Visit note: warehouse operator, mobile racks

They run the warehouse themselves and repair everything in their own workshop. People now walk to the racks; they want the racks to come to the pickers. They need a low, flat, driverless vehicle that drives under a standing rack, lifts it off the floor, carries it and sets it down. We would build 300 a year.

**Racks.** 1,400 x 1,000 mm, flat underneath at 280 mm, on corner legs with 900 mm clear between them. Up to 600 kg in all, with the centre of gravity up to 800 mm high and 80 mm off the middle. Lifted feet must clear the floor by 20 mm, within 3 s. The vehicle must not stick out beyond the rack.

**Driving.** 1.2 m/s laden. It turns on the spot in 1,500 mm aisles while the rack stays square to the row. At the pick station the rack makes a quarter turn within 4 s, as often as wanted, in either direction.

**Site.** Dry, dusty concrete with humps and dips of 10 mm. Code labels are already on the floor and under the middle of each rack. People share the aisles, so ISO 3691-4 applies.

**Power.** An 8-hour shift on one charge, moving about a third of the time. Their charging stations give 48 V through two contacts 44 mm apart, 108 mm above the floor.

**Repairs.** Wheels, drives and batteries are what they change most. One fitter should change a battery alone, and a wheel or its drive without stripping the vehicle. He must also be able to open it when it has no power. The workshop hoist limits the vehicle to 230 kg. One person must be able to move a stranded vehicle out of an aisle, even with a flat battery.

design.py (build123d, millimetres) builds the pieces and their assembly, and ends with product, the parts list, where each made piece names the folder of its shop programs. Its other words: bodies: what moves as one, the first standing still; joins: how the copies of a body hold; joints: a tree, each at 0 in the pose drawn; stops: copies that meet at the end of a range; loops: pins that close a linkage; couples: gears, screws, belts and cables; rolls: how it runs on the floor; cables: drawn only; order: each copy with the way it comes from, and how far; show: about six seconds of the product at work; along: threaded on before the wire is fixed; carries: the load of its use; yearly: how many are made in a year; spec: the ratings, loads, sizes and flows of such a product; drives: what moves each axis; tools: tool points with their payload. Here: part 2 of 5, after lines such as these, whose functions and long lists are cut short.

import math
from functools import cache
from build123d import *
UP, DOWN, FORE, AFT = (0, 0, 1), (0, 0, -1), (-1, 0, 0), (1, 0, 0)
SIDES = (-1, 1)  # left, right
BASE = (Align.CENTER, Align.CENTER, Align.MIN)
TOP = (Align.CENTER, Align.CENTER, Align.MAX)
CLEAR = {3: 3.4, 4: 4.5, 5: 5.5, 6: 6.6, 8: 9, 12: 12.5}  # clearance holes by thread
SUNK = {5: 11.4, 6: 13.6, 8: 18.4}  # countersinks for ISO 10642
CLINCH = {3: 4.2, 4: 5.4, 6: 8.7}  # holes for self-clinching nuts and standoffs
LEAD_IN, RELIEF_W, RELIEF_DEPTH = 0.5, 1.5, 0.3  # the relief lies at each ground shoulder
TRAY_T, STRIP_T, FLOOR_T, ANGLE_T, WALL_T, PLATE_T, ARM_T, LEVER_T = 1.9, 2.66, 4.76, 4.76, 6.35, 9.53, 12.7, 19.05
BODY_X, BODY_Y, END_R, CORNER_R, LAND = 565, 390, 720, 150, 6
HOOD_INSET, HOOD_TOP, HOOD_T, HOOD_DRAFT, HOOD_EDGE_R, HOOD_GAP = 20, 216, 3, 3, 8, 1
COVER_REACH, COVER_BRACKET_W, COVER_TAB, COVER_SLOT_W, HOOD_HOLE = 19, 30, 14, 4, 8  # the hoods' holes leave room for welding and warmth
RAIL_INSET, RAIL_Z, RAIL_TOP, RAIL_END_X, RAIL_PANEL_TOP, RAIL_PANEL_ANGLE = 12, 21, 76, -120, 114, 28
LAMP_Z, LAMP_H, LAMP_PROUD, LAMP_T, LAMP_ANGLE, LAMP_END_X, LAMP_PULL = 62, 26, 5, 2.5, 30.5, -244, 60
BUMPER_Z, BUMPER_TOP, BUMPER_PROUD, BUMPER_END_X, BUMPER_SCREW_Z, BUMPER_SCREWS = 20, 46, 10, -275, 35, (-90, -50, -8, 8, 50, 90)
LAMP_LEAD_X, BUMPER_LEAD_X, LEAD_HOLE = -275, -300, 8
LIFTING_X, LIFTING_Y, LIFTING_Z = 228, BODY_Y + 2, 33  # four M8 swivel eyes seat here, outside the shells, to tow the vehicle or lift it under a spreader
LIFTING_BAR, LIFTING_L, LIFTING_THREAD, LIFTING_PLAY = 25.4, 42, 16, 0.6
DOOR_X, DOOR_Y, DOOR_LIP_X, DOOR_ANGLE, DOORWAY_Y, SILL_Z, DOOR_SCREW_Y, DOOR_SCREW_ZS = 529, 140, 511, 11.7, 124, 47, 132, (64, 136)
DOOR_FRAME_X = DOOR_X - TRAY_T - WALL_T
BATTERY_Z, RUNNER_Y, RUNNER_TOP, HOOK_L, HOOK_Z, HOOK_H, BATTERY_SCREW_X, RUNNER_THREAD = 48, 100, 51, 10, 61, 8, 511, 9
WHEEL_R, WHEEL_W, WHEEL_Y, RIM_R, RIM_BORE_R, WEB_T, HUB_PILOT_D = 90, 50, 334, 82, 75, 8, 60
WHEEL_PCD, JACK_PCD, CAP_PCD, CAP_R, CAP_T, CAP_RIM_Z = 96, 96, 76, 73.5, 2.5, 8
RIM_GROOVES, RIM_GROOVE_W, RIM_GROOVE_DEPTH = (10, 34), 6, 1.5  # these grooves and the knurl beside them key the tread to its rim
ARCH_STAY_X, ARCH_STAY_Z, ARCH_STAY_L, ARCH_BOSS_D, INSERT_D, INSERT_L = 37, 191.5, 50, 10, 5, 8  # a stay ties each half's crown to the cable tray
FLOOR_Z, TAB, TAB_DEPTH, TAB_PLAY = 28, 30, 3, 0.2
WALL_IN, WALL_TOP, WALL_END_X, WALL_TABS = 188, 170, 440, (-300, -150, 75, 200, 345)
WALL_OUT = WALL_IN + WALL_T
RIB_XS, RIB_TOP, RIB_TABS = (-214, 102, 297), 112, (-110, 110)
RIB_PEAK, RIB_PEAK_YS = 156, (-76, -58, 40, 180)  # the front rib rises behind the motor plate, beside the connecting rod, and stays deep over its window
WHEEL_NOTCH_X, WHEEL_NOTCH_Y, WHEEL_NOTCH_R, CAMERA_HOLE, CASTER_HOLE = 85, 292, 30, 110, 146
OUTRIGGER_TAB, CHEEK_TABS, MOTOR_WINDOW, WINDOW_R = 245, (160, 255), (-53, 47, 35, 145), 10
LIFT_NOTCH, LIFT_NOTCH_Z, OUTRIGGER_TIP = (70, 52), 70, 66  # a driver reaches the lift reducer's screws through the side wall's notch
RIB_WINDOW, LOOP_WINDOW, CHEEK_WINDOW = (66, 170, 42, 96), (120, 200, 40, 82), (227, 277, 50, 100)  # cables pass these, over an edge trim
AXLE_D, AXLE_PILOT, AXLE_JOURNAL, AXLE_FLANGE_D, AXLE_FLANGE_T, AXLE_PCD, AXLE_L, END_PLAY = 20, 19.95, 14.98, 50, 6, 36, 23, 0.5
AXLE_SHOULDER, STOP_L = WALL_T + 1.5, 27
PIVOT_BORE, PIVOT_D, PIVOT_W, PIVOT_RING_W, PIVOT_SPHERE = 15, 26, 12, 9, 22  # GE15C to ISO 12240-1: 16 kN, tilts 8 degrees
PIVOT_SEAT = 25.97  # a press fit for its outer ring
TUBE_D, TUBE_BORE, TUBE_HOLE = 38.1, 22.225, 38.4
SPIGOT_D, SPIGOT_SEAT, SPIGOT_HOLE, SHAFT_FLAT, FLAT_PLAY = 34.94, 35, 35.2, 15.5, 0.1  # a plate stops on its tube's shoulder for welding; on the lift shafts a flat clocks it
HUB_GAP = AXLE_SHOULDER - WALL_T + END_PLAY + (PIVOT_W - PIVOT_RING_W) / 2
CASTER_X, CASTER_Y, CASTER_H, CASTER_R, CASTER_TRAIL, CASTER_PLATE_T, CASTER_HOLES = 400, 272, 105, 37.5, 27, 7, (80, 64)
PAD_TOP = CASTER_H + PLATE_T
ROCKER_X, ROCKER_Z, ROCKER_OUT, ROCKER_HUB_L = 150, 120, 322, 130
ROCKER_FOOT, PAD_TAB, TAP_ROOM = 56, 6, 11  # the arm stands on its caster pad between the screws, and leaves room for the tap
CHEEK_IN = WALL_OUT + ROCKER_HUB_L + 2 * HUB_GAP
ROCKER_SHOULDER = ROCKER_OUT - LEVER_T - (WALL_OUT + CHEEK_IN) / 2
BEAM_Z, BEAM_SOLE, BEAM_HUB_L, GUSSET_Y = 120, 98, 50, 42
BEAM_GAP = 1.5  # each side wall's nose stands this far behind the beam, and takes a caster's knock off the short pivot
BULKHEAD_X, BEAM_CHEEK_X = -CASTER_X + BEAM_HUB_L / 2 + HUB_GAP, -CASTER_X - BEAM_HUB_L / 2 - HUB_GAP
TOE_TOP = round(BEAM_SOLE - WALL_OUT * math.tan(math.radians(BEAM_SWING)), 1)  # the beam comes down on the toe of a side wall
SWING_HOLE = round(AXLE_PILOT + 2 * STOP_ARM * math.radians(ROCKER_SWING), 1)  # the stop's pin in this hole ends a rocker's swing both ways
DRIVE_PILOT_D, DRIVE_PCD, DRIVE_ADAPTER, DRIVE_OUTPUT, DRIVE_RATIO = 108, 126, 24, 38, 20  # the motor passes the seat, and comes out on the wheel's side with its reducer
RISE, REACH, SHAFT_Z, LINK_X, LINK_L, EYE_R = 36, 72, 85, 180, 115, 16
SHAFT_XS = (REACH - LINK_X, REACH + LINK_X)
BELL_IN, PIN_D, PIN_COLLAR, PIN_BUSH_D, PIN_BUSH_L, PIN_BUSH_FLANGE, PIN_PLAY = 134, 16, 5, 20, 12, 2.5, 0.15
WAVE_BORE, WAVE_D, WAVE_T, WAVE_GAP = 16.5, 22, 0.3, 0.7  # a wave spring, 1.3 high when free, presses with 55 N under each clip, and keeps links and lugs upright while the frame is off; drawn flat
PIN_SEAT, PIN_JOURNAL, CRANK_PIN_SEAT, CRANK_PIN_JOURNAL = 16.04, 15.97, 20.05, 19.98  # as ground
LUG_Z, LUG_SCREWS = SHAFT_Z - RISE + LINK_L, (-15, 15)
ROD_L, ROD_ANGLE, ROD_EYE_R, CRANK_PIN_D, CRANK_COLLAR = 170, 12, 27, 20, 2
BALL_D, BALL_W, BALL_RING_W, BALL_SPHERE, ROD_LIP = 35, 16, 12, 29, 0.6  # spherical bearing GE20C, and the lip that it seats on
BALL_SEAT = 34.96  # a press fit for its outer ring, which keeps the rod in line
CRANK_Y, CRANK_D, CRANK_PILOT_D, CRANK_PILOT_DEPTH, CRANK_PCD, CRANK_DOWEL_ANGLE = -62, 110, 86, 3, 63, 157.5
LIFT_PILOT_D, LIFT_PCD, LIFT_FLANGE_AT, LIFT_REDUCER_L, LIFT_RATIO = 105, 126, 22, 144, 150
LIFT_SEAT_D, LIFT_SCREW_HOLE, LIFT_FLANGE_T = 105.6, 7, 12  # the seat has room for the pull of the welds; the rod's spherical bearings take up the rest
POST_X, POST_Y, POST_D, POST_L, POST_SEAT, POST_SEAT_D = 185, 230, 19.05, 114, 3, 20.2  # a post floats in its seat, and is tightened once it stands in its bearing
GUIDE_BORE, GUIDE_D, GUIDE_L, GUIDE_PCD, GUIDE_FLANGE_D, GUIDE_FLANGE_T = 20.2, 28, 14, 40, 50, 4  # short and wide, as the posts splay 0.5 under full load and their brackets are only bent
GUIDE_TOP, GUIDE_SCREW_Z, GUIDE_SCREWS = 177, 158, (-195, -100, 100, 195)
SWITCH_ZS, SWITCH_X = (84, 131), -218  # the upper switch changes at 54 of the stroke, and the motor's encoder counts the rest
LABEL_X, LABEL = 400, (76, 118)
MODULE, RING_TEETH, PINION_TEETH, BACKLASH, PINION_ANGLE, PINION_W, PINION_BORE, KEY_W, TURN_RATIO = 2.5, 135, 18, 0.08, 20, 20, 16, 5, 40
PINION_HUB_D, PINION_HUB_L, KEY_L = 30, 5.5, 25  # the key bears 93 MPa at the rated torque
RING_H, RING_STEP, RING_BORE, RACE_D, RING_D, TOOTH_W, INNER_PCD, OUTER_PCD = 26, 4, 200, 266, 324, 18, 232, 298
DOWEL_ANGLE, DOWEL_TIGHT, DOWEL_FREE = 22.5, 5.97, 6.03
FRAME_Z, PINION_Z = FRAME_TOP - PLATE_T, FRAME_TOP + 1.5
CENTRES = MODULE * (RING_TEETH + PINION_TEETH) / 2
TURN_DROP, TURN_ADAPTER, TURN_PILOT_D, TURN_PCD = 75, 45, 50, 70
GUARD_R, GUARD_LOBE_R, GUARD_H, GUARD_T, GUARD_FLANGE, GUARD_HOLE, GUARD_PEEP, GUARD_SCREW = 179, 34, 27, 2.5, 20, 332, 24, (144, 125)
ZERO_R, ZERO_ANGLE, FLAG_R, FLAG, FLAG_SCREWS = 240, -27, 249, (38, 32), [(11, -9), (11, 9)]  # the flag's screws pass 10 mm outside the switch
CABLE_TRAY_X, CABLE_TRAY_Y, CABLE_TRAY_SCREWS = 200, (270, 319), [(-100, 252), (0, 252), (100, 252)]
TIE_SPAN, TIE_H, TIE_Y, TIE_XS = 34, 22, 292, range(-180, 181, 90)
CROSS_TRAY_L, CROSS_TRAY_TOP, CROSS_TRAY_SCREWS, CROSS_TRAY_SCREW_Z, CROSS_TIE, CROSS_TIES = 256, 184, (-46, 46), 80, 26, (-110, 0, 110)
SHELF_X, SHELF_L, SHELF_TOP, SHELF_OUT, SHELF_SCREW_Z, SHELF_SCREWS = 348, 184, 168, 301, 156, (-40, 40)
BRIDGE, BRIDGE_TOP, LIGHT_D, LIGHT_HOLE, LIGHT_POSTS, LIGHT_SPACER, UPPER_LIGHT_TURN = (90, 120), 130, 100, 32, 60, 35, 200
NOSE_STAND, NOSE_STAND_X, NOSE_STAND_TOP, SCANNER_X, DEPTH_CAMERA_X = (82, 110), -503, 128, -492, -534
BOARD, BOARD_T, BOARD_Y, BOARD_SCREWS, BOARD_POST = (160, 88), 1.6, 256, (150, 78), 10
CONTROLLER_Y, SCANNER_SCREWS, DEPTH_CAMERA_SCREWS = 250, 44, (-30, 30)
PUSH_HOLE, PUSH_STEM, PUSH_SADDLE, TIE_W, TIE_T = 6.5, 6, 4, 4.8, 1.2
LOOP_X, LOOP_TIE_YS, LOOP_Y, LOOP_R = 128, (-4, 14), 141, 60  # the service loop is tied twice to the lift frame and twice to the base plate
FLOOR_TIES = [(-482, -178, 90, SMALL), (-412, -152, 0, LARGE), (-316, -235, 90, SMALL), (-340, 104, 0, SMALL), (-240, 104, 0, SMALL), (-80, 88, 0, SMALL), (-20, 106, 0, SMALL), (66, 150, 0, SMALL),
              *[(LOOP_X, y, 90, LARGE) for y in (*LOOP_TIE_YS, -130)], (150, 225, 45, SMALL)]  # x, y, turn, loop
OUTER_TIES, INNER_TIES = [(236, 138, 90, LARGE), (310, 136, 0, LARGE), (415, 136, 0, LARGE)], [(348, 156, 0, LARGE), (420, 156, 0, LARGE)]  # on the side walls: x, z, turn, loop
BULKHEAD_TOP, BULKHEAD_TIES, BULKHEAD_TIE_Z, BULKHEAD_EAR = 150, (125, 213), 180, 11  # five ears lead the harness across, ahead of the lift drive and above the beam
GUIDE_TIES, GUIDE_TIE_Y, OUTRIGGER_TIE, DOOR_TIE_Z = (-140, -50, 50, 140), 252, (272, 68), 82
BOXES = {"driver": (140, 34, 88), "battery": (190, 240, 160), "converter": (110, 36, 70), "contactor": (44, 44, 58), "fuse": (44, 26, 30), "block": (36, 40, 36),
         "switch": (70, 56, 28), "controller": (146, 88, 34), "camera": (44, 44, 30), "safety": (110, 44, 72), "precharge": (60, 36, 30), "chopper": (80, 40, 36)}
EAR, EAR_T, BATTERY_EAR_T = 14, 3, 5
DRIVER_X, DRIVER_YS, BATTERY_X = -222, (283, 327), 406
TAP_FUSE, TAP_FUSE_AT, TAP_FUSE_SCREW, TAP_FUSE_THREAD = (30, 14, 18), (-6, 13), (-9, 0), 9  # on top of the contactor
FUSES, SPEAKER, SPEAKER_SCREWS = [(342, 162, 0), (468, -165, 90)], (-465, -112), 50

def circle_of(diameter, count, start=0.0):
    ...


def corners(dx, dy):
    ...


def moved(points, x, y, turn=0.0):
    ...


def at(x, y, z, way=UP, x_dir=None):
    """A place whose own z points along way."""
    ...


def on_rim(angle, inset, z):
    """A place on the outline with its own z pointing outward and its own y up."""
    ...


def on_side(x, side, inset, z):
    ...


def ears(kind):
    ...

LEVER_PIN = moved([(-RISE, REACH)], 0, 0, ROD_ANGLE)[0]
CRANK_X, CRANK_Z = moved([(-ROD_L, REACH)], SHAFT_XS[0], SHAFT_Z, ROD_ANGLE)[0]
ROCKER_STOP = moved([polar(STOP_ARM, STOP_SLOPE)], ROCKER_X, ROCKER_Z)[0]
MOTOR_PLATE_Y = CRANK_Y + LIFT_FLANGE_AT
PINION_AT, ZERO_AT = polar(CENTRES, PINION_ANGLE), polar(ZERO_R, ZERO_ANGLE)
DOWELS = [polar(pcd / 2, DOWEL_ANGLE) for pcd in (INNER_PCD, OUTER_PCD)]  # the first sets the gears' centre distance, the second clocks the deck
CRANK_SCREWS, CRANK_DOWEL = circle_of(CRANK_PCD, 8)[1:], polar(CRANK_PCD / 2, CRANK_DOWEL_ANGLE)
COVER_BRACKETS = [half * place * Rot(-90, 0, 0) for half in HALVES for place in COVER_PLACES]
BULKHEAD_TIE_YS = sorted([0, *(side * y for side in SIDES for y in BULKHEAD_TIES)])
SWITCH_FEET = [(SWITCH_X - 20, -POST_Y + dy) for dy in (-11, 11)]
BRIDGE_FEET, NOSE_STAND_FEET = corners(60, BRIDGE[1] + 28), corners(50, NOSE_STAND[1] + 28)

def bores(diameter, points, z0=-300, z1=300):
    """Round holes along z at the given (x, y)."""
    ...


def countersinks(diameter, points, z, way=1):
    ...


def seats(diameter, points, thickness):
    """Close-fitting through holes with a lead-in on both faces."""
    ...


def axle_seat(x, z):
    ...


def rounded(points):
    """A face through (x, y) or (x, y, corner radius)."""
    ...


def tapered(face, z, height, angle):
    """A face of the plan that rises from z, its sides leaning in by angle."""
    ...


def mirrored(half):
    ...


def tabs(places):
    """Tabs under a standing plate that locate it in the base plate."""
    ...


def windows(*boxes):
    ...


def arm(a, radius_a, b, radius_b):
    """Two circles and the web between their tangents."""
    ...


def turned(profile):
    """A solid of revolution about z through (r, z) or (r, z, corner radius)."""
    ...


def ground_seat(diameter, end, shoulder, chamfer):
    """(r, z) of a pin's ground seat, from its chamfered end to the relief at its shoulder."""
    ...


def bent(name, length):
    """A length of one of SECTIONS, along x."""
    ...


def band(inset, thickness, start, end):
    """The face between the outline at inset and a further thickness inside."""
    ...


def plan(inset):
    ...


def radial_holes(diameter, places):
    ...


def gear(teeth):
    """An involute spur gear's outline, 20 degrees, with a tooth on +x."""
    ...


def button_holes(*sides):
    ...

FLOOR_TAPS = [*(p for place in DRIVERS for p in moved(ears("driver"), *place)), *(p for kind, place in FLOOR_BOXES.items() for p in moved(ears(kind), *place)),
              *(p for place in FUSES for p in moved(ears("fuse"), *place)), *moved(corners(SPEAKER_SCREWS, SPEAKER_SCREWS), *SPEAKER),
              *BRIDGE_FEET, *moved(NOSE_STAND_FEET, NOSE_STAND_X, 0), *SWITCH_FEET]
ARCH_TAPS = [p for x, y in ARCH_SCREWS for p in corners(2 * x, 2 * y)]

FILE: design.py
def make_base_plate():
    along = [(x, side * y) for side in SIDES for xs, y in ((WALL_TABS, WALL_IN + WALL_T / 2), (CHEEK_TABS, CHEEK_IN + WALL_T / 2), ((-CASTER_X,), GUSSET_Y)) for x in xs]
    across = [(x + WALL_T / 2, y) for x in (BULKHEAD_X, *RIB_XS, DOOR_FRAME_X) for y in RIB_TABS] + [(x + WALL_T / 2, side * OUTRIGGER_TAB) for x in RIB_XS[1:] for side in SIDES] + [(BEAM_CHEEK_X - WALL_T / 2, 0)]
    with BuildPart() as part:
        with BuildSketch():
            add(plan(RAIL_INSET + STRIP_T))
            with Locations((0, -BODY_Y), (0, BODY_Y)):
                RectangleRounded(2 * WHEEL_NOTCH_X, 2 * (BODY_Y - WHEEL_NOTCH_Y), WHEEL_NOTCH_R, mode=Mode.SUBTRACT)
            with Locations(*along):
                Rectangle(TAB + TAB_PLAY, WALL_T + TAB_PLAY, mode=Mode.SUBTRACT)
            with Locations(*across):
                Rectangle(WALL_T + TAB_PLAY, TAB + TAB_PLAY, mode=Mode.SUBTRACT)
            with Locations((round(CRANK_X), MOTOR_PLATE_Y - PLATE_T / 2), *[(BATTERY_X, side * RUNNER_Y) for side in SIDES]):
                Rectangle(TAB + TAB_PLAY, PLATE_T + TAB_PLAY, mode=Mode.SUBTRACT)
            with Locations(*corners(2 * LIFTING_X, 2 * LIFTING_Y)):
                Rectangle(LIFTING_BAR + TAB_PLAY, 2 * LIFTING_L, mode=Mode.SUBTRACT)
            with Locations(*[place * Pos(0, (STRIP_T + TAB_PLAY) / 2 - COVER_REACH) for place in COVER_BRACKETS]):
                Rectangle(COVER_TAB + TAB_PLAY, COVER_SLOT_W, align=(Align.CENTER, Align.MAX), mode=Mode.SUBTRACT)
        extrude(amount=FLOOR_T)
        bores(CAMERA_HOLE, [(0, 0)])
        bores(CASTER_HOLE, corners(2 * CASTER_X, 2 * CASTER_Y))
        bores(9, moved([(0, 0), *circle_of(30, 6)], *SPEAKER))
        bores(4, FLOOR_TAPS + ARCH_TAPS)
        bores(PUSH_HOLE, [tie[:2] for tie in FLOOR_TIES])
    return part.part


def make_side_wall():
    toe, nose, crank, (wide, narrow) = -CASTER_X - 14, -CASTER_X + LEVER_T / 2 + BEAM_GAP, round(CRANK_X), LIFT_NOTCH
    notch = [(crank + x, z, r) for x, z, r in mirrored([(wide, LIFT_NOTCH_Z + 30, 20), (narrow, LIFT_NOTCH_Z, 20)])]
    with BuildPart() as part:
        with BuildSketch():
            add(rounded([(toe, FLOOR_Z), (WALL_END_X, FLOOR_Z), (WALL_END_X, WALL_TOP, 15), (crank + wide, WALL_TOP, 5), *notch, (crank - wide, 150, 5), (nose, 150, 5),
                         (nose, TOE_TOP, BEAM_GAP - END_PLAY), (toe, TOE_TOP, 5)]))
            tabs(WALL_TABS)
            windows(MOTOR_WINDOW, LOOP_WINDOW, (316, 424, 42, 125))
        extrude(amount=WALL_T)
        bores(9, [(CRANK_X, CRANK_Z - LIFT_PCD / 2)])
        for x in SHAFT_XS:
            axle_seat(x, SHAFT_Z)
        axle_seat(ROCKER_X, ROCKER_Z)
        bores(6, [(x, GUIDE_SCREW_Z) for x in GUIDE_SCREWS])
        bores(5, [(SHELF_X + dx, SHELF_SCREW_Z) for dx in SHELF_SCREWS])
        bores(PUSH_HOLE, [tie[:2] for tie in OUTER_TIES + INNER_TIES])
    return part.part


RIB_WINDOWS = [(-RIB_WINDOW[1], -RIB_WINDOW[0], *RIB_WINDOW[2:]), RIB_WINDOW]


def make_front_rib():
    """Backs the motor plate against the connecting rod's 6.5 kN."""
    peak = [(y, z, 12) for y, z in zip(RIB_PEAK_YS, (RIB_TOP, RIB_PEAK, RIB_PEAK, RIB_TOP))]
    with BuildPart() as part:
        with BuildSketch():
            add(rounded([(-WALL_IN, FLOOR_Z), (-WALL_IN, RIB_TOP), *peak, (WALL_IN, RIB_TOP), (WALL_IN, FLOOR_Z)]))
            tabs(RIB_TABS)
            windows(RIB_WINDOW)
        extrude(amount=WALL_T)
    return part.part


def make_cross_rib():
    with BuildPart() as part:
        with BuildSketch():
            add(rounded(mirrored([(WALL_IN, FLOOR_Z), (WALL_IN, RIB_TOP)])))
            tabs(RIB_TABS)
            windows(*RIB_WINDOWS, (-26, 26, *RIB_WINDOW[2:]))
        extrude(amount=WALL_T)
        bores(5, [(y, CROSS_TRAY_SCREW_Z) for y in CROSS_TRAY_SCREWS])
    return part.part


def make_bulkhead():
    (inner, outer), half, top = BULKHEAD_TIES, BULKHEAD_EAR, BULKHEAD_TIE_Z + BULKHEAD_EAR
    outer_ear = [(WALL_IN, BULKHEAD_TOP + 3, 3), (outer + half, top - 2 * half, 6), (outer + half, top, 6), (outer - half, top, 6), (WALL_IN - 3 * half, BULKHEAD_TOP, 6)]
    inner_ear = [(inner + half, BULKHEAD_TOP, 4), (inner + half, top, 6), (inner - half, top, 6), (inner - half, BULKHEAD_TOP, 4)]
    with BuildPart() as part:
        with BuildSketch():
            add(rounded(mirrored([(WALL_IN, FLOOR_Z), *outer_ear, *inner_ear, (half, BULKHEAD_TOP, 4), (half, top, 6)])))
            tabs(RIB_TABS)
            windows(*RIB_WINDOWS)
        extrude(amount=WALL_T)
        axle_seat(0, BEAM_Z)
        bores(PUSH_HOLE, [(y, BULKHEAD_TIE_Z) for y in BULKHEAD_TIE_YS])
    return part.part


def make_outrigger():
    with BuildPart() as part:
        with BuildSketch():
            add(rounded([(WALL_OUT, FLOOR_Z), (CHEEK_IN, FLOOR_Z), (CHEEK_IN, OUTRIGGER_TIP), (298, OUTRIGGER_TIP, 6), (266, RIB_TOP, 10), (WALL_OUT, RIB_TOP)]))
            tabs([OUTRIGGER_TAB])
            windows((212, 252, 48, 90))
        extrude(amount=WALL_T)
        bores(PUSH_HOLE, [OUTRIGGER_TIE])
    return part.part


def make_rocker_cheek():
    front, back, (stop_x, stop_z), land = RIB_XS[1] - 6, RIB_XS[2] + WALL_T + 6, ROCKER_STOP, AXLE_FLANGE_D / 2 + 1
    with BuildPart() as part:
        with BuildSketch():
            add(rounded([(front, FLOOR_Z), (back, FLOOR_Z), (back, 90, 20), (stop_x + land, stop_z + land, 25), (stop_x - 20, stop_z + land, 20), (208, ROCKER_Z + land, 30),
                         (ROCKER_X - land, ROCKER_Z + land, 25), (front, 76, 15)]))
            tabs(CHEEK_TABS)
            windows(CHEEK_WINDOW, (146, 204, 44, 78))  # the first lets the driver through to the lift's stub axle
        extrude(amount=WALL_T)
        axle_seat(ROCKER_X, ROCKER_Z)
        axle_seat(*ROCKER_STOP)
    return part.part


def make_beam_cheek():
    with BuildPart() as part:
        with BuildSketch():
            add(rounded(mirrored([(GUSSET_Y + 10, FLOOR_Z), (GUSSET_Y + 10, 84, 15), (28, 150, 15)])))
            tabs([0])
        extrude(amount=WALL_T)
        axle_seat(0, BEAM_Z)
    return part.part


def make_beam_gusset():
    with BuildPart() as part:
        with BuildSketch():
            add(rounded([(BEAM_CHEEK_X, FLOOR_Z), (BULKHEAD_X, FLOOR_Z), (BULKHEAD_X, 78), (BEAM_CHEEK_X, 78)]))
            tabs([-CASTER_X])
        extrude(amount=WALL_T)
    return part.part


def make_motor_plate():
    front, back = BULKHEAD_X + WALL_T, RIB_XS[0]
    with BuildPart() as part:
        with BuildSketch():
            add(rounded([(front, FLOOR_Z), (back, FLOOR_Z), (back, 195, 45), (front, 195, 45)]))
            tabs([round(CRANK_X)])
        extrude(amount=PLATE_T)
        bores(LIFT_SEAT_D, [(CRANK_X, CRANK_Z)])
        countersinks(LIFT_SEAT_D + 2 * LEAD_IN, [(CRANK_X, CRANK_Z)], 0, -1)
        bores(LIFT_SCREW_HOLE, moved(circle_of(LIFT_PCD, 8), CRANK_X, CRANK_Z))
    return part.part


def make_battery_runner():
    """The pack's groove rides on it, and its hook keeps the pack's front end down."""
    front, stop = RIB_XS[2] + WALL_T, BATTERY_X - BOXES["battery"][0] / 2
    with BuildPart() as part:
        with BuildSketch():
            add(rounded([(front, FLOOR_Z), (DOOR_FRAME_X, FLOOR_Z), (DOOR_FRAME_X, RUNNER_TOP, 3), (stop, RUNNER_TOP), (stop, HOOK_Z), (stop + HOOK_L, HOOK_Z, 3), (stop + HOOK_L, HOOK_Z + HOOK_H, 3),
                         (front, HOOK_Z + HOOK_H, 5)]))
            tabs([BATTERY_X])
        extrude(amount=PLATE_T)
        with Locations(at(BATTERY_SCREW_X, RUNNER_TOP, PLATE_T / 2, (0, -1, 0))):
            add(tapped(5, RUNNER_THREAD), mode=Mode.SUBTRACT)
    return part.part


def make_door_frame():
    top = DOOR_SCREW_ZS[1] + 9
    with BuildPart() as part:
        with BuildSketch():
            add(rounded(mirrored([(DOOR_Y, FLOOR_Z), (DOOR_Y, top, 4), (DOORWAY_Y, top, 4), (DOORWAY_Y, SILL_Z, 3)])))
            tabs(RIB_TABS)
        extrude(amount=WALL_T)
        bores(5, [(side * DOOR_SCREW_Y, z) for side in SIDES for z in DOOR_SCREW_ZS])
        bores(PUSH_HOLE, [(side * DOOR_SCREW_Y, DOOR_TIE_Z) for side in SIDES])
    return part.part


def make_lifting_block():
    """Lies in a notch of the base plate and passes the rail; the eye seats on z = 0."""
    with BuildPart() as part:
        Box(LIFTING_BAR, LIFTING_BAR, LIFTING_L, align=TOP)
        with Locations(at(0, 0, 0, DOWN)):
            add(tapped(8, LIFTING_THREAD), mode=Mode.SUBTRACT)
    return part.part


def make_rail():
    """Rims the base plate, and carries bumper, lamps and fascia; it dips in the middle, where the battery passes at the tail."""
    with BuildPart() as part:
        extrude(Pos(0, 0, RAIL_Z) * band(RAIL_INSET, STRIP_T, (-1, RAIL_END_X), (1, RAIL_END_X)), RAIL_TOP - RAIL_Z)
        for side in SIDES:
            extrude(Pos(0, 0, RAIL_TOP) * band(RAIL_INSET, STRIP_T, *sorted(side * angle for angle in (DOOR_ANGLE, RAIL_PANEL_ANGLE))), RAIL_PANEL_TOP - RAIL_TOP)
        extrude(Pos(0, 0, SILL_Z) * band(RAIL_INSET - 1, STRIP_T + 2, -DOOR_ANGLE, DOOR_ANGLE), RAIL_TOP, mode=Mode.SUBTRACT)
        button_holes(*SIDES)
        radial_holes(4, [on_rim(angle, RAIL_INSET, BUMPER_SCREW_Z) for angle in BUMPER_SCREWS])
        radial_holes(LEAD_HOLE, [on_side(x, side, RAIL_INSET, z) for side in SIDES for x, z in ((LAMP_LEAD_X, LAMP_Z), (BUMPER_LEAD_X, BUMPER_SCREW_Z))])
        with Locations(*[on_side(-LIFTING_X, side, RAIL_INSET, LIFTING_Z) for side in SIDES]):
            Box(LIFTING_BAR + LIFTING_PLAY, LIFTING_BAR, 4 * STRIP_T, mode=Mode.SUBTRACT)
    return part.part


def make_cover_bracket():
    with BuildPart() as part:
        add(bent("cover", COVER_BRACKET_W))
        with Locations(*[(side * COVER_BRACKET_W / 2, -COVER_REACH, FLOOR_Z) for side in SIDES]):
            Box(COVER_BRACKET_W - COVER_TAB, 10, 10, align=TOP, mode=Mode.SUBTRACT)
        bores(CLINCH[6], [(0, 0)])
    return part.part


# ---------------------------------------------------------------- running gear

def flanged_pin(pin):
    """A pin, given as (r, z) from its tip up to z = 0, under a flange for three countersunk screws."""
    rim = AXLE_FLANGE_D / 2
    with BuildPart() as part:
        add(turned([*pin, (rim, 0), (rim, AXLE_FLANGE_T - LEAD_IN), (rim - LEAD_IN, AXLE_FLANGE_T), (0, AXLE_FLANGE_T)]))
        bores(CLEAR[5], circle_of(AXLE_PCD, 3))
        countersinks(SUNK[5], circle_of(AXLE_PCD, 3), AXLE_FLANGE_T)
    return part.part


def make_stub_axle():
    pilot = AXLE_PILOT / 2
    return flanged_pin([(0, -AXLE_L), *ground_seat(AXLE_JOURNAL, -AXLE_L, -AXLE_SHOULDER, 1), (pilot - LEAD_IN, -AXLE_SHOULDER), (pilot, LEAD_IN - AXLE_SHOULDER), (pilot, 0)])


def make_rocker_stop():
    pilot = AXLE_PILOT / 2
    return flanged_pin([(0, -STOP_L), (pilot - 1, -STOP_L), (pilot, 1 - STOP_L), (pilot, 0)])


def hub(length, *shoulders):
    """A tube with a bearing seat bored in each end; its upper end, or both, are turned down as far as a shoulder."""
    end, seat, spigot = length / 2, length / 2 - PIVOT_RING_W, SPIGOT_D / 2
    inside = [(TUBE_BORE / 2, seat), (PIVOT_SEAT / 2, seat), (PIVOT_SEAT / 2, end - LEAD_IN), (PIVOT_SEAT / 2 + LEAD_IN, end)]
    upper, lower, *_ = *[[(spigot - LEAD_IN, end), (spigot, end - LEAD_IN), (spigot, z), (TUBE_D / 2, z)] for z in shoulders], [(TUBE_D / 2, end)]
    return turned([*inside, *upper, *[(r, -z) for r, z in reversed(inside + lower)]])


def make_rocker_hub():
    return hub(ROCKER_HUB_L, ROCKER_SHOULDER)


def make_beam_hub():
    return hub(BEAM_HUB_L, -LEVER_T / 2)


def pad_tab(middle):
    """The corners of a square tab that locates a caster pad."""
    return [(middle + u, z) for u, z in mirrored([(-LEVER_T / 2, PAD_TOP), (-LEVER_T / 2, PAD_TOP - PAD_TAB + 1), (1 - LEVER_T / 2, PAD_TOP - PAD_TAB)])]


def make_rocker_arm():
    heel, tail, instep = CASTER_X - ROCKER_FOOT / 2, CASTER_X + ROCKER_FOOT / 2, PAD_TOP + TAP_ROOM
    with BuildPart() as part:
        with BuildSketch():
            add(rounded([(-40, 24, 20), (46, 24, 20), (98, 78, 30), (ROCKER_X + 20, ROCKER_Z - 34, 60), (300, 108, 30), (340, instep, 20), (heel, instep, 5), (heel, PAD_TOP), *pad_tab(CASTER_X), (tail, PAD_TOP),
                         (tail, 138, 15), (372, 153, 40), (ROCKER_STOP[0], 158, 60), (ROCKER_X, ROCKER_Z + 31, 80), (40, 158, 50), (-40, 158, 40), (-76, 120, 40), (-76, 60, 40)]))
        extrude(amount=LEVER_T)
        bores(DRIVE_PILOT_D, [(0, WHEEL_R)])
        bores(8, moved(circle_of(DRIVE_PCD, 6), 0, WHEEL_R))
        bores(SPIGOT_SEAT, [(ROCKER_X, ROCKER_Z)])
        bores(SWING_HOLE, [ROCKER_STOP])
    return part.part


def make_caster_beam():
    with BuildPart() as part:
        extrude(rounded(mirrored([(50, 88, 60), (150, BEAM_SOLE, 60), (WALL_OUT + 8, BEAM_SOLE, 4), (212, PAD_TOP), *pad_tab(ROCKER_OUT - LEVER_T / 2)[:-1], (ROCKER_OUT, 134, 10),
                                  (180, 146, 60), (50, 153, 60)])), LEVER_T)
        bores(SPIGOT_HOLE, [(0, BEAM_Z)])
    return part.part


def make_caster_pad():
    inner, outer = CASTER_HOLES[1] / 2 + 12, ROCKER_OUT + 6 - CASTER_Y
    with BuildPart() as part:
        with BuildSketch():
            with Locations((0, (outer - inner) / 2)):
                RectangleRounded(CASTER_HOLES[0] + 24, outer + inner, 8)
            with Locations((0, ROCKER_OUT - LEVER_T / 2 - CASTER_Y)):
                Rectangle(LEVER_T + TAB_PLAY, LEVER_T + TAB_PLAY, mode=Mode.SUBTRACT)
        extrude(amount=PLATE_T)
        bores(8, corners(*CASTER_HOLES))
    return part.part


WHEEL_BACK = WHEEL_Y - ROCKER_OUT - DRIVE_OUTPUT  # from the face that seats on the reducer


def tread_seat():
    """(r, z) of the rim's outside, from back to front."""
    root = RIM_R - RIM_GROOVE_DEPTH
    grooves = [(r, WHEEL_BACK + z + dz) for z in RIM_GROOVES for r, dz in ((RIM_R, 0), (root, 0), (root, RIM_GROOVE_W), (RIM_R, RIM_GROOVE_W))]
    return [(RIM_R, WHEEL_BACK), *grooves, (RIM_R, WHEEL_BACK + WHEEL_W)]


def make_wheel_rim():
    back, front, bore = WHEEL_BACK, WHEEL_BACK + WHEEL_W, HUB_PILOT_D / 2
    with BuildPart() as part:
        add(turned([(bore, LEAD_IN), (bore + LEAD_IN, 0), (RIM_BORE_R, 0), (RIM_BORE_R, back), *tread_seat(), (RIM_BORE_R, front), (RIM_BORE_R, WEB_T), (bore, WEB_T)]))
        bores(CLEAR[5], circle_of(WHEEL_PCD, 8))
        bores(6, circle_of(JACK_PCD, 2, 67.5))  # jacking holes
        bores(4, circle_of(CAP_PCD, 4, 22.5))
    return part.part


def make_wheel_tread():
    back, front = WHEEL_BACK, WHEEL_BACK + WHEEL_W
    return turned([(WHEEL_R - 0.4, back, 3), (WHEEL_R, back + WHEEL_W / 2, 300), (WHEEL_R - 0.4, front, 3), *reversed(tread_seat())])


# ---------------------------------------------------------------- lift

def make_lift_shaft():
    with BuildPart() as part:
        add(hub(2 * (WALL_IN - HUB_GAP), BELL_IN, BELL_IN))
        with Locations(*[at(SHAFT_FLAT, 0, -side * CRANK_Y, (0, 0, side)) for side in SIDES]):  # the lever stops at the end of a flat
            Box(TUBE_D, TUBE_D, WALL_IN, align=(Align.MIN, Align.CENTER, Align.MIN), mode=Mode.SUBTRACT)
    return part.part


def flatted_hole(diameter):
    with BuildSketch() as sketch:
        Circle(diameter / 2)
        with Locations((0, SHAFT_FLAT + FLAT_PLAY)):
            Rectangle(diameter, diameter, align=(Align.CENTER, Align.MIN), mode=Mode.SUBTRACT)
    return sketch.face()


def make_bell_crank():
    with BuildPart() as part:
        with BuildSketch() as sketch:
            add(arm((0, 0), 30, (-REACH, -RISE), EYE_R))
            add(arm((0, 0), 30, (-RISE, REACH), EYE_R))
            fillet(sketch.vertices().sort_by_distance((-35, 15, 0))[0], 20)
        extrude(amount=ARM_T)
        extrude(flatted_hole(SPIGOT_HOLE), ARM_T, mode=Mode.SUBTRACT)
        seats(PIN_D, [(-REACH, -RISE), (-RISE, REACH)], ARM_T)
    return part.part


def make_lift_lever():
    with BuildPart() as part:
        extrude(arm((0, 0), 33, LEVER_PIN, 22), LEVER_T)
        extrude(flatted_hole(TUBE_HOLE), LEVER_T, mode=Mode.SUBTRACT)
        seats(CRANK_PIN_D, [LEVER_PIN], LEVER_T)
    return part.part


def two_eyes(length, eye, width):
    with BuildSketch() as sketch:
        Rectangle(length, width, align=(Align.MIN, Align.CENTER))
        with Locations((0, 0), (length, 0)):
            Circle(eye)
        fillet([v for v in sketch.vertices() if abs(abs(v.Y) - width / 2) < 0.01], 20)
    return sketch.face()


def make_lift_link():
    with BuildPart() as part:
        extrude(two_eyes(LINK_L, EYE_R, 20), PLATE_T)  # slim enough to pass the lever's crank pin on its way in
        seats(PIN_BUSH_D, [(0, 0), (LINK_L, 0)], PLATE_T)
    return part.part


def make_tie_rod():
    with BuildPart() as part:
        extrude(two_eyes(2 * LINK_X, EYE_R, 22), PLATE_T)
        seats(PIN_BUSH_D, [(0, 0), (2 * LINK_X, 0)], PLATE_T)
    return part.part


def make_connecting_rod():
    with BuildPart() as part:
        extrude(two_eyes(ROD_L, ROD_EYE_R, 28), ARM_T)
        bores(BALL_D - 2 * ROD_LIP, [(0, 0), (ROD_L, 0)])
        bores(BALL_SEAT, [(0, 0), (ROD_L, 0)], ARM_T - BALL_RING_W)
        countersinks(BALL_SEAT + 2 * LEAD_IN, [(0, 0), (ROD_L, 0)], ARM_T)
    return part.part


LUG_TAB, LUG_THREAD = 12, 13


def make_lift_lug():
    top = FRAME_Z - LUG_Z
    with BuildPart() as part:
        extrude(rounded(mirrored([(11, -EYE_R, 8), (23, 12, 8), (23, top), (LUG_TAB / 2, top), (LUG_TAB / 2, top + 3), (LUG_TAB / 2 - 3, top + 9)])), ARM_T)
        seats(PIN_D, [(0, 0)], ARM_T)
        with Locations(*[at(x, top, ARM_T / 2, (0, -1, 0)) for x in LUG_SCREWS]):
            add(tapped(6, LUG_THREAD), mode=Mode.SUBTRACT)
    return part.part


def tapped(thread, depth):
    """A blind tapped hole along +z, with its deeper core hole and drill point."""
    core = {4: 1.65, 5: 2.1, 6: 2.5, 8: 3.4}[thread]
    floor = depth + thread / 2
    return turned([(0, 0), (thread / 2, 0), (thread / 2, depth), (core, depth), (core, floor), (0, floor + 0.6 * core)])


CLIP_Z, CLIP_GROOVE = PIN_COLLAR + PIN_PLAY + PIN_BUSH_L + WAVE_GAP, (12, 1.35)  # groove for a DIN 6799 clip of size 12
CRANK_CLIP_Z, CRANK_CLIP_GROOVE = CRANK_COLLAR + BALL_W + PIN_PLAY, (15, 1.55)  # and of size 15


def clipped_pin(seat, first, collar_r, collar, journal, clip_z, groove):
    """A pressed seat below z = 0, a collar, and a journal with a clip's groove."""
    last = clip_z + groove[1] + 2.6
    with BuildPart() as part:
        add(turned([(0, first), *ground_seat(seat, first, 0, 0.8), (collar_r, 0), (collar_r, collar), *reversed(ground_seat(journal, last, collar, 0.8)), (0, last)]))
        with BuildSketch(Plane.XY.offset(clip_z)):
            Circle(collar_r)
            Circle(groove[0] / 2, mode=Mode.SUBTRACT)
        extrude(amount=groove[1], mode=Mode.SUBTRACT)
    return part.part


def make_link_pin():
    return clipped_pin(PIN_SEAT, 0.2 - ARM_T, 11, PIN_COLLAR, PIN_JOURNAL, CLIP_Z, CLIP_GROOVE)


def make_crank_pin():
    return clipped_pin(CRANK_PIN_SEAT, 0.5 - LEVER_T, 12, CRANK_COLLAR, CRANK_PIN_JOURNAL, CRANK_CLIP_Z, CRANK_CLIP_GROOVE)


CRANK_COUNTERBORE, CRANK_BORE, CRANK_SLOT = 7, 20, (7.5, 6.05)


def crank_slot():
    """The pilot centres the disc; the dowel, in this radial slot, only drives it."""
    with BuildSketch() as sketch:
        with Locations(CRANK_DOWEL):
            SlotOverall(*CRANK_SLOT, rotation=CRANK_DOWEL_ANGLE)
    return sketch.face()


def make_crank_disc():
    rim, pilot = CRANK_D / 2, CRANK_PILOT_D / 2
    with BuildPart() as part:
        add(turned([(CRANK_BORE / 2, 0), (pilot, 0), (pilot, LEAD_IN - CRANK_PILOT_DEPTH), (pilot + LEAD_IN, -CRANK_PILOT_DEPTH), (rim, -CRANK_PILOT_DEPTH), (rim, LEVER_T - 1), (rim - 1, LEVER_T), (CRANK_BORE / 2, LEVER_T)]))
        bores(CRANK_PIN_D, [(RISE, 0)])
        countersinks(CRANK_PIN_D + 2 * LEAD_IN, [(RISE, 0)], LEVER_T)
        bores(CLEAR[6], CRANK_SCREWS)
        bores(11, CRANK_SCREWS, LEVER_T - CRANK_COUNTERBORE)
        extrude(crank_slot(), LEVER_T, mode=Mode.SUBTRACT)
    return part.part


POSTS = corners(2 * POST_X, 2 * POST_Y)
LUGS = corners(2 * LINK_X, 2 * BELL_IN + ARM_T)
LUG_HOLES = [(x + dx, y) for x, y in LUGS for dx in LUG_SCREWS]
TURN_HOLES, GUARD_HOLES = moved(circle_of(TURN_PCD, 4, 45), *PINION_AT), corners(2 * GUARD_SCREW[0], 2 * GUARD_SCREW[1])

def make_lift_frame():
    ear = POST_Y + 18
    half = [(-150, 70, 20), (-207, 110, 20), (-207, ear, 20), (-163, ear, 20), (-148, 182, 20), (-70, 148, 40), (70, 148, 40), (148, 182, 20), (163, ear, 20), (207, ear, 20), (207, 140, 20), (232, 118, 20)]
    with BuildPart() as part:
        with BuildSketch():
            add(rounded([*half, *[(x, -y, r) for x, y, r in reversed(half)]]))
            with Locations(*LUGS):
                Rectangle(LUG_TAB + 2 * TAB_PLAY, ARM_T + 2 * TAB_PLAY, mode=Mode.SUBTRACT)
        extrude(amount=PLATE_T)
        bores(RING_BORE - 10, [(0, 0)])
        bores(TURN_PILOT_D, [PINION_AT])
        bores(POST_SEAT_D, POSTS, 0, POST_SEAT)
        countersinks(TURN_PILOT_D + 2 * LEAD_IN, [PINION_AT], 0, -1)
        bores(CLEAR[8], POSTS)
        bores(CLEAR[6], LUG_HOLES + TURN_HOLES)
        countersinks(SUNK[6], TURN_HOLES, PLATE_T)
        bores(8, circle_of(INNER_PCD, 8))
        bores(DOWEL_TIGHT, DOWELS[:1])
        bores(4, GUARD_HOLES)
        bores(CLEAR[12], [ZERO_AT])
        bores(PUSH_HOLE, [(LOOP_X, y) for y in LOOP_TIE_YS])
    return part.part


POST_THREAD = 17


def make_guide_post():
    r = POST_D / 2
    with BuildPart() as part:
        add(turned([(0, -POST_L), (r - 1, -POST_L), (r, 1 - POST_L), (r, -LEAD_IN), (r - LEAD_IN, 0), (0, 0)]))
        with Locations(at(0, 0, 0, DOWN)):
            add(tapped(8, POST_THREAD), mode=Mode.SUBTRACT)
    return part.part


def make_linear_bearing():
    """A plain acetal bearing that runs dry; its flange lies on z = 0."""
    bore, body, foot = GUIDE_BORE / 2, GUIDE_D / 2 - 0.1, GUIDE_FLANGE_T - GUIDE_L
    with BuildPart() as part:
        add(turned([(bore, foot), (body - LEAD_IN, foot), (body, foot + LEAD_IN), (body, 0), (GUIDE_FLANGE_D / 2, 0), (GUIDE_FLANGE_D / 2, GUIDE_FLANGE_T), (bore + 1, GUIDE_FLANGE_T), (bore, GUIDE_FLANGE_T - 1)]))
        bores(CLEAR[5], circle_of(GUIDE_PCD, 4, 45))
    return part.part


def wall_holes(diameter, xs, z, y=WALL_OUT):
    with Locations(*[at(x, y, z, (0, 1, 0)) for x in xs]):
        Cylinder(diameter / 2, 20, mode=Mode.SUBTRACT)


def make_guide_bracket():
    """Carries two linear bearings, and stiffens the side wall's upper edge."""
    with BuildPart() as part:
        add(bent("guide", 2 * POST_X + 66))
        fillet(part.edges().filter_by(Axis.Z).group_by(Axis.Y)[-1], 10)
        bores(GUIDE_D, [(side * POST_X, POST_Y) for side in SIDES])
        bores(5, [p for side in SIDES for p in moved(circle_of(GUIDE_PCD, 4, 45), side * POST_X, POST_Y)] + CABLE_TRAY_SCREWS)
        bores(PUSH_HOLE, [(x, GUIDE_TIE_Y) for x in GUIDE_TIES])
        wall_holes(CLEAR[6], GUIDE_SCREWS, GUIDE_SCREW_Z)
    return part.part


KEY_TOP = PINION_BORE / 2 + 2.3  # keyway to DIN 6885-1


def make_pinion():
    with BuildPart() as part:
        extrude(gear(PINION_TEETH), PINION_W)
        Cylinder(PINION_HUB_D / 2, PINION_HUB_L, align=TOP)
        bores(PINION_BORE, [(0, 0)])
        Box(KEY_TOP, KEY_W, 2 * PINION_W, align=(Align.MIN, Align.CENTER, Align.CENTER), mode=Mode.SUBTRACT)
    return part.part


def guard_outline(radius, lobe):
    with BuildSketch() as sketch:
        Circle(radius)
        with Locations((CENTRES, 0)):
            Circle(lobe)
        fillet([v for v in sketch.vertices() if abs(v.Y) > 1], 20 + GUARD_R - radius if radius <= GUARD_R else 10)
    return Rot(0, 0, PINION_ANGLE) * sketch.face()


def guard_flange():
    return guard_outline(GUARD_R + GUARD_FLANGE, GUARD_LOBE_R + 12)


@cache
def guard_form(depth):
    with BuildPart() as part:
        with Locations((18, 0, GUARD_T - depth)):
            Box(2 * GUARD_R + 110, 2 * GUARD_R + 70, 20, align=TOP)
        add(tapered(guard_outline(GUARD_R - depth, GUARD_LOBE_R - depth), -1, GUARD_H + 1 - depth, HOOD_DRAFT))
        fillet(part.edges().group_by(Axis.Z)[-1], 5.5 - depth)
        fillet(part.faces().filter_by(Plane.XY).sort_by(Axis.Z)[-2].inner_wires()[0].edges(), 2 + depth)
    return part.part


def make_gear_guard():
    with BuildPart() as part:
        add(guard_form(0))
        add(guard_form(GUARD_T), mode=Mode.SUBTRACT)
        extrude(guard_flange(), GUARD_H + 5, mode=Mode.INTERSECT)
        bores(GUARD_HOLE, [(0, 0)])
        bores(GUARD_PEEP, [PINION_AT])
        bores(CLEAR[4], GUARD_HOLES)
    return part.part


def flat(length, width, thickness, radius):
    with BuildPart() as part:
        with BuildSketch():
            RectangleRounded(length, width, radius)
        extrude(amount=thickness)
    return part.part


def make_zero_flag():
    with BuildPart() as part:
        add(flat(*FLAG, TRAY_T, 3))
        bores(CLEAR[4], FLAG_SCREWS)
    return part.part


def make_type_plate():
    return flat(LABEL[0] - 8, LABEL[1] - 8, 0.76, 3)


# ---------------------------------------------------------------- trays, brackets and boards

def tie_slots(xs, y):
    with BuildSketch() as sketch:
        with Locations(*[(x, y + side * TIE_SPAN / 2) for x in xs for side in SIDES]):
            SlotOverall(10, 3)
    return sketch.sketch


def make_cable_tray():
    with BuildPart() as part:
        add(bent("cable tray", 2 * CABLE_TRAY_X))
        with BuildSketch():
            with Locations(*[(side * CABLE_TRAY_X, CABLE_TRAY_Y[0] - 30) for side in SIDES]):
                RectangleRounded(160, 60, 8)
            add(tie_slots(TIE_XS, TIE_Y))
        extrude(amount=TRAY_T, mode=Mode.SUBTRACT)
        bores(CLEAR[5], CABLE_TRAY_SCREWS)
        bores(PUSH_HOLE + 2.5, [(x, GUIDE_TIE_Y) for x in GUIDE_TIES[1:-1]])  # for the stems of the ties under the guide bracket
        wall_holes(CLEAR[4], [side * ARCH_STAY_X for side in SIDES], ARCH_STAY_Z - GUIDE_TOP, CABLE_TRAY_Y[1])
    return part.part


def make_cross_tray():
    """Carries the leads from side to side, ahead of the battery's way out."""
    with BuildPart() as part:
        add(bent("cross tray", CROSS_TRAY_L))
        with BuildSketch(Plane.XY.offset(CROSS_TRAY_TOP)):
            add(tie_slots(CROSS_TIES, CROSS_TIE))
        extrude(amount=-TRAY_T, mode=Mode.SUBTRACT)
        wall_holes(CLEAR[5], CROSS_TRAY_SCREWS, CROSS_TRAY_SCREW_Z, 0)
    return part.part


BOARD_HOLES = corners(*BOARD_SCREWS)


def make_shelf():
    with BuildPart() as part:
        add(bent("shelf", SHELF_L))
        fillet(part.edges().filter_by(Axis.Z).group_by(Axis.Y)[-1], 8)
        bores(CLINCH[4], moved(ears("controller"), 0, CONTROLLER_Y))
        bores(CLINCH[3], moved(BOARD_HOLES, 0, BOARD_Y))
        wall_holes(CLEAR[5], SHELF_SCREWS, SHELF_SCREW_Z)
    return part.part


LIGHT_HOLES = corners(LIGHT_POSTS, LIGHT_POSTS)


def make_camera_bridge():
    with BuildPart() as part:
        add(bent("bridge", BRIDGE[0]))
        bores(CLEAR[4], BRIDGE_FEET)
        bores(CLINCH[4], ears("camera") + moved(ears("camera"), 0, 0, 90))
        bores(CLINCH[3], LIGHT_HOLES + moved(LIGHT_HOLES, 0, 0, UPPER_LIGHT_TURN))
    return part.part


SCANNER_HOLES, DEPTH_CAMERA_HOLES = corners(SCANNER_SCREWS, SCANNER_SCREWS), [(0, y) for y in DEPTH_CAMERA_SCREWS]


def make_scanner_stand():
    with BuildPart() as part:
        add(bent("nose stand", NOSE_STAND[0]))
        bores(CLEAR[4], NOSE_STAND_FEET + moved(SCANNER_HOLES, SCANNER_X - NOSE_STAND_X, 0) + moved(DEPTH_CAMERA_HOLES, DEPTH_CAMERA_X - NOSE_STAND_X, 0))
    return part.part


def make_switch_bracket():
    with BuildPart() as part:
        add(bent("switch", 40))
        bores(CLEAR[4], moved(moved(SWITCH_FEET, -SWITCH_X, POST_Y), 0, 0, 90))
        with Locations(*[at(0, 0, z - FLOOR_Z, (0, 1, 0)) for z in SWITCH_ZS]):
            Cylinder(CLEAR[12] / 2, 10, mode=Mode.SUBTRACT)
    return part.part


# Sockets of the interface board: two rows along its long edges, from the nose aft
SOCKET_PITCH, SOCKET_ROW, PLUG_H = 18, 36, 10
SOCKET_ROWS = (("zero switch", "bottom switch", "top switch", "controller bus", "lower light", "upper light", "controller supply", "supply"),
               ("driver bus", "network supply", "front right lamp", "front left lamp", "rear left lamp", "rear right lamp"))
SOCKETS = {name: ((k - 3.5) * SOCKET_PITCH, side * SOCKET_ROW) for side, row in zip(SIDES, SOCKET_ROWS) for k, name in enumerate(row)}
LIGHT_SOCKET = (-41, 0)


def make_interface_board():
    with BuildPart() as part:
        add(flat(*BOARD, BOARD_T, 3))
        bores(3.2, BOARD_HOLES)
    return part.part


def make_ring_light():
    with BuildPart() as part:
        Cylinder(LIGHT_D / 2, BOARD_T, align=BASE)
        bores(LIGHT_HOLE, [(0, 0)])
        bores(3.2, LIGHT_HOLES)
    return part.part


# ---------------------------------------------------------------- bought parts

@cache
def make_screw(standard, d, length):
    r, tip = d / 2, min(0.12 * d, 0.6)
    shank = [(0, -length), (r - tip, -length), (r, tip - length)]
    if standard == "ISO4762":
        head, top, key = {4: 3.5, 5: 4.25, 6: 5, 8: 6.5, 12: 9}[d], d, {4: 3, 5: 4, 6: 5, 8: 6, 12: 10}[d]
        profile = [(r, 0), (head, 0), (head, 0.9 * d), (head - 0.1 * d, d)]
    elif standard == "ISO7380":
        head, top, key = {3: 2.85, 4: 3.8, 5: 4.75, 6: 5.25, 8: 7}[d], 0.55 * d, {3: 2, 4: 2.5, 5: 3, 6: 4, 8: 5}[d]
        profile = [(r, 0), (head, 0), (head, 0.08 * d), (0.85 * head, 0.33 * d), (0.5 * head, top)]
    else:
        head, top, key = 1.12 * d, 0, {5: 3, 6: 4, 8: 5}[d]
        profile = [(r, r - head), (head, 0)]
    with BuildPart() as part:
        add(turned([*shank, *profile, (0, top)]))
        with BuildSketch(Plane.XY.offset(top)):
            RegularPolygon(key / 2, 6, major_radius=False)
        extrude(amount=-0.4 * d, mode=Mode.SUBTRACT)
    return part.part


def make_ring(bore, outside, thickness):
    return turned([(bore / 2, 0), (outside / 2, 0), (outside / 2, thickness), (bore / 2, thickness)])


def make_nut(thread, flats, height):
    with BuildPart() as part:
        with BuildSketch():
            RegularPolygon(flats / 2, 6, major_radius=False)
            Circle(thread / 2, mode=Mode.SUBTRACT)
        extrude(amount=height)
    return part.part


def make_hex_spacer(thread, flats, length):
    """Male below z = 0, female at the top."""
    with BuildPart() as part:
        with BuildSketch():
            RegularPolygon(flats / 2, 6, major_radius=False)
        extrude(amount=length)
        Cylinder(thread / 2, 2 * thread, align=TOP)
        bores(thread, [(0, 0)], length - 14)
    return part.part


def make_clinch_nut(thread):
    r, shank, (body, height) = thread / 2, CLINCH[thread] / 2, {3: (3.15, 1.5), 4: (3.95, 2), 6: (5.5, 4)}[thread]
    return turned([(r, -0.9), (shank, -0.9), (shank, 0), (body, 0), (body, height), (r, height)])


def make_insert():
    return turned([(2, -INSERT_L), (INSERT_D / 2, -INSERT_L), (INSERT_D / 2, 0), (2, 0)])


def make_lead_bush():
    """Its flange bears on the rail's inner face at z = 0; its ribbed neck is squeezed by 0.5 in the hole."""
    r, rib = LEAD_HOLE / 2, 0.25
    return turned([(2.6, -2.5), (r - 0.3, -2.5), (r + rib, -1.7), (r + rib, -1.3), (r, -1.3), (r + rib, -0.6), (r + rib, 0), (5.5, 0), (5.5, 1.5), (2.6, 1.5)])


TRIM_LIP, TRIM_SKIN, TRIM_GRIP = 4, 1.5, 0.1


def make_edge_strip(length, thickness):
    """A straight trim along x, on a plate that ends at z = 0."""
    half = thickness / 2
    with BuildPart() as part:
        extrude(Plane.YZ * rounded(mirrored([(half + TRIM_SKIN, TRIM_SKIN, 1), (half + TRIM_SKIN, -TRIM_LIP), (half - TRIM_GRIP, -TRIM_LIP), (half - TRIM_GRIP, 0)])), length / 2, both=True)
    return part.part


def make_edge_trim(window):
    """Lines a window of a standing plate, in that plate's coordinates."""
    u0, u1, v0, v1 = window
    lip, skin, grip = TRIM_LIP, TRIM_SKIN, TRIM_GRIP
    with BuildPart() as part:
        for grow, z0, z1, mode in ((lip, -skin, WALL_T + skin, Mode.ADD), (lip + 1, grip, WALL_T - grip, Mode.SUBTRACT), (grip, 0, WALL_T, Mode.ADD), (-skin, -skin, WALL_T + skin, Mode.SUBTRACT)):
            with BuildSketch(Plane(((u0 + u1) / 2, (v0 + v1) / 2, z0))):
                RectangleRounded(u1 - u0 + 2 * grow, v1 - v0 + 2 * grow, WINDOW_R + grow)
            extrude(amount=z1 - z0, mode=mode)
    return part.part


def make_cable_tie():
    # Passes a tray's slots, with the tray's top at z = 0; drawn before it is pulled tight
    band, half = TIE_T, TIE_SPAN / 2
    loop = lambda grow: Plane.YZ * rounded(mirrored([(half - band / 2 + grow, -TRAY_T - grow, 0.5 + grow), (half - band / 2 + grow, TIE_H + grow, 7 + grow)]))
    with BuildPart() as part:
        extrude(loop(band), TIE_W / 2, both=True)
        with Locations((0, 0, TIE_H)):
            Box(7.5, 7, 5, align=BASE)
        extrude(loop(0), 4, both=True, mode=Mode.SUBTRACT)
    return part.part


def make_push_tie(loop):
    """Its saddle stands on the plate at z = 0, its fir-tree stem is squeezed in the hole, and the leads run along x."""
    core, tip, fin = 1.5, PUSH_HOLE / 2 + 0.2, 0.6
    fins = [corner for z in range(1 - PUSH_STEM, 0) for corner in ((core, z), (tip, z), (tip, z + fin), (core, z + fin))]
    skirt = [(core, 1.4), (6, 0), (7, 0), (7, fin), (core + 0.5, 2.4), (core + 0.5, PUSH_SADDLE - 0.2)]
    with BuildPart() as part:
        add(turned([(0, -PUSH_STEM), (core - LEAD_IN, -PUSH_STEM), *fins, *skirt, (0, PUSH_SADDLE - 0.2)]))
        with Locations(at(-TIE_W / 2, 0, PUSH_SADDLE + loop / 2, AFT)):
            add(make_ring(loop, loop + 2 * TIE_T, TIE_W))  # drawn before it is pulled tight
    return part.part


def make_dowel():
    return turned([(0, 0), (2.4, 0), (3, 0.6), (3, 15.4), (2.4, 16), (0, 16)])


def make_e_clip(groove, outside, mouth):
    with BuildPart() as part:
        with BuildSketch():
            Circle(outside / 2)
            Circle(groove[0] / 2, mode=Mode.SUBTRACT)
            Rectangle(outside, mouth, align=(Align.MIN, Align.CENTER), mode=Mode.SUBTRACT)
        extrude(amount=groove[1] - 0.05)
    return part.part


def make_bush(bore, outside, length, flange, flange_t):
    """Its flange's free face is z = 0."""
    seat = outside / 2 + 0.02
    return turned([(bore / 2 + 0.015, -LEAD_IN), (bore / 2 + LEAD_IN, 0), (flange / 2, 0), (flange / 2, -flange_t), (seat, -flange_t), (seat, LEAD_IN - length), (seat - LEAD_IN, -length), (bore / 2 + 0.015, -length)])


def make_ball_inner(bore, width, sphere):
    with BuildPart() as part:
        Sphere(sphere / 2)
        Box(2 * sphere, 2 * sphere, width, mode=Mode.INTERSECT)
        bores(bore, [(0, 0)])
        for side in SIDES:
            countersinks(bore + 2 * LEAD_IN, [(0, 0)], side * width / 2, side)
    return part.part


def make_ball_outer(outside, width, sphere):
    with BuildPart() as part:
        Cylinder(outside / 2, width)
        Sphere(sphere / 2 + 0.04, mode=Mode.SUBTRACT)
    return part.part


# Where a lead's keyed plug sits on each unit: place, the way it points, its diameter
PLUG_L, LEFT, RIGHT = 8, (0, -1, 0), (0, 1, 0)
SAFETY_PLUGS = (("front bumper", "bus", "turn driver", "left driver", "rear bumper", "release", "rear sensor", "supply"),  # each is coded to its own socket
                ("front stop", "reset", "scanner", "right driver", "lift driver", "precharge", "contactor", "rear stop"))
PORTS = {
    "servo 750": {"power": ((40, 0, -53), AFT, 16), "encoder": ((40, 0, -83), AFT, 13)},
    "servo 400": {"power": ((30, 0, -53), AFT, 15), "encoder": ((30, 0, -83), AFT, 13)},
    "driver": {name: ((x, 0, 88), UP, d) for name, x, d in (("in", -58, 16), ("out", -38, 16), ("motor", -18, 16), ("encoder", 2, 13), ("safety", 26, 13), ("bus in", 48, 10), ("bus out", 62, 10))},
    "battery": {"plus": ((106, 84, 92), RIGHT, 18), "minus": ((106, 84, 70), RIGHT, 18), "wake": ((106, 84, 50), RIGHT, 8), "charge minus": ((106, 76, 40), DOWN, 14),
                "data": ((106, -84, 96), LEFT, 10), "main switch": ((106, -84, 84), LEFT, 8), "aux": ((106, -84, 68), LEFT, 12), "charge plus": ((106, -84, 52), LEFT, 14)},
    "converter": {"in": ((44, 0, 70), UP, 12), "out": ((-20, 0, 70), UP, 12), "safety": ((-44, 0, 70), UP, 12)},
    "contactor": {"in": ((-12, -6, 58), UP, 14), "out": ((12, -6, 58), UP, 14), "coil": ((15, 14, 58), UP, 8)},
    "tap fuse": {"out": ((6, 0, TAP_FUSE[2]), UP, 8)},
    "precharge": {"poles": ((16, 0, 30), UP, 10), "coil": ((-16, 0, 30), UP, 8)},
    "chopper": {"link": ((-24, 0, 36), UP, 14)},
    "safety": {name: (((k - 3.5) * 12, side * 11, 72), UP, 10) for side, row in zip(SIDES, SAFETY_PLUGS) for k, name in enumerate(row)},
    "fuse": {"in": ((-12, 0, 30), UP, 14), "out": ((12, 0, 30), UP, 14)},
    "block": {"plus": ((-9, -10, 36), UP, 14), "minus": ((-9, 10, 36), UP, 14), "right": ((9, -10, 36), UP, 14), "left": ((9, 10, 36), UP, 14)},
    "switch": {name: ((x, y, 28), UP, 11) for name, x, y in (("depth", -22, -14), ("scanner", 0, -14), ("upper", 22, -14), ("supply", -22, 14), ("uplink", 0, 14), ("lower", 22, 14))},
    "controller": {name: ((-73, y, 22), FORE, 11) for name, y in (("network", -34), ("speaker", -18), ("supply", 18), ("bus", 34))} | {"battery": ((20, 44, 22), RIGHT, 10)},
    "camera": {"data": ((0, 22, 16), RIGHT, 11)},
    "scanner": {"data": ((0, 30, 14), RIGHT, 12), "safety": ((0, -30, 14), LEFT, 12)},
    "depth camera": {"data": ((0, 20, -25), DOWN, 11)},
    "speaker": {"audio": ((0, 0, 26), UP, 8)},
    "charge block": {"plus": ((-9, 0, -14), RIGHT, 12), "minus": ((9, 0, -14), RIGHT, 12)},
    "rear sensor": {"signal": ((0, 0, 0), DOWN, 10)},
    "stop block": {"loop": ((0, -15, -26), LEFT, 9)},
}


def plugs(kind):
    for point, way, diameter in PORTS[kind].values():
        with Locations(at(*point, way)):
            Cylinder(diameter / 2, PLUG_L, align=BASE)


def box_unit(kind):
    length, width, height = BOXES[kind]
    with BuildPart() as part:
        add(flat(length, width, height, 3))
        add(flat(length + 2 * EAR, min(width - 6, 26), EAR_T, 3))
        bores(CLEAR[4], ears(kind))
        plugs(kind)
    return part.part


TAP_FUSE_SEAT = Pos(*TAP_FUSE_AT, BOXES["contactor"][2])


def make_contactor():
    with BuildPart() as part:
        add(box_unit("contactor"))
        with Locations(TAP_FUSE_SEAT * Pos(*TAP_FUSE_SCREW)):
            Cylinder(2, TAP_FUSE_THREAD, align=TOP, mode=Mode.SUBTRACT)
    return part.part


def make_tap_fuse():
    """A strap leads from each of the contactor's two studs straight to its fuse."""
    studs = [((x - TAP_FUSE_AT[0], y - TAP_FUSE_AT[1]), diameter) for (x, y, _), _, diameter in (PORTS["contactor"][name] for name in ("in", "out"))]
    with BuildPart() as part:
        add(flat(*TAP_FUSE, 2))
        for stud, diameter in studs:
            extrude(arm(stud, diameter / 2 + 2, (stud[0] / 2, 0), 3), 1)
            bores(diameter, [stud])
        bores(CLEAR[4], [TAP_FUSE_SCREW])
        plugs("tap fuse")
    return part.part


def make_servo_driver():
    with BuildPart() as part:
        add(box_unit("driver"))
        with Locations((0, BOXES["driver"][1] / 2, 6)):
            with GridLocations(10, 0, 12, 1):
                Box(6, 12, 100, align=BASE, mode=Mode.SUBTRACT)  # heat sink fins
    return part.part
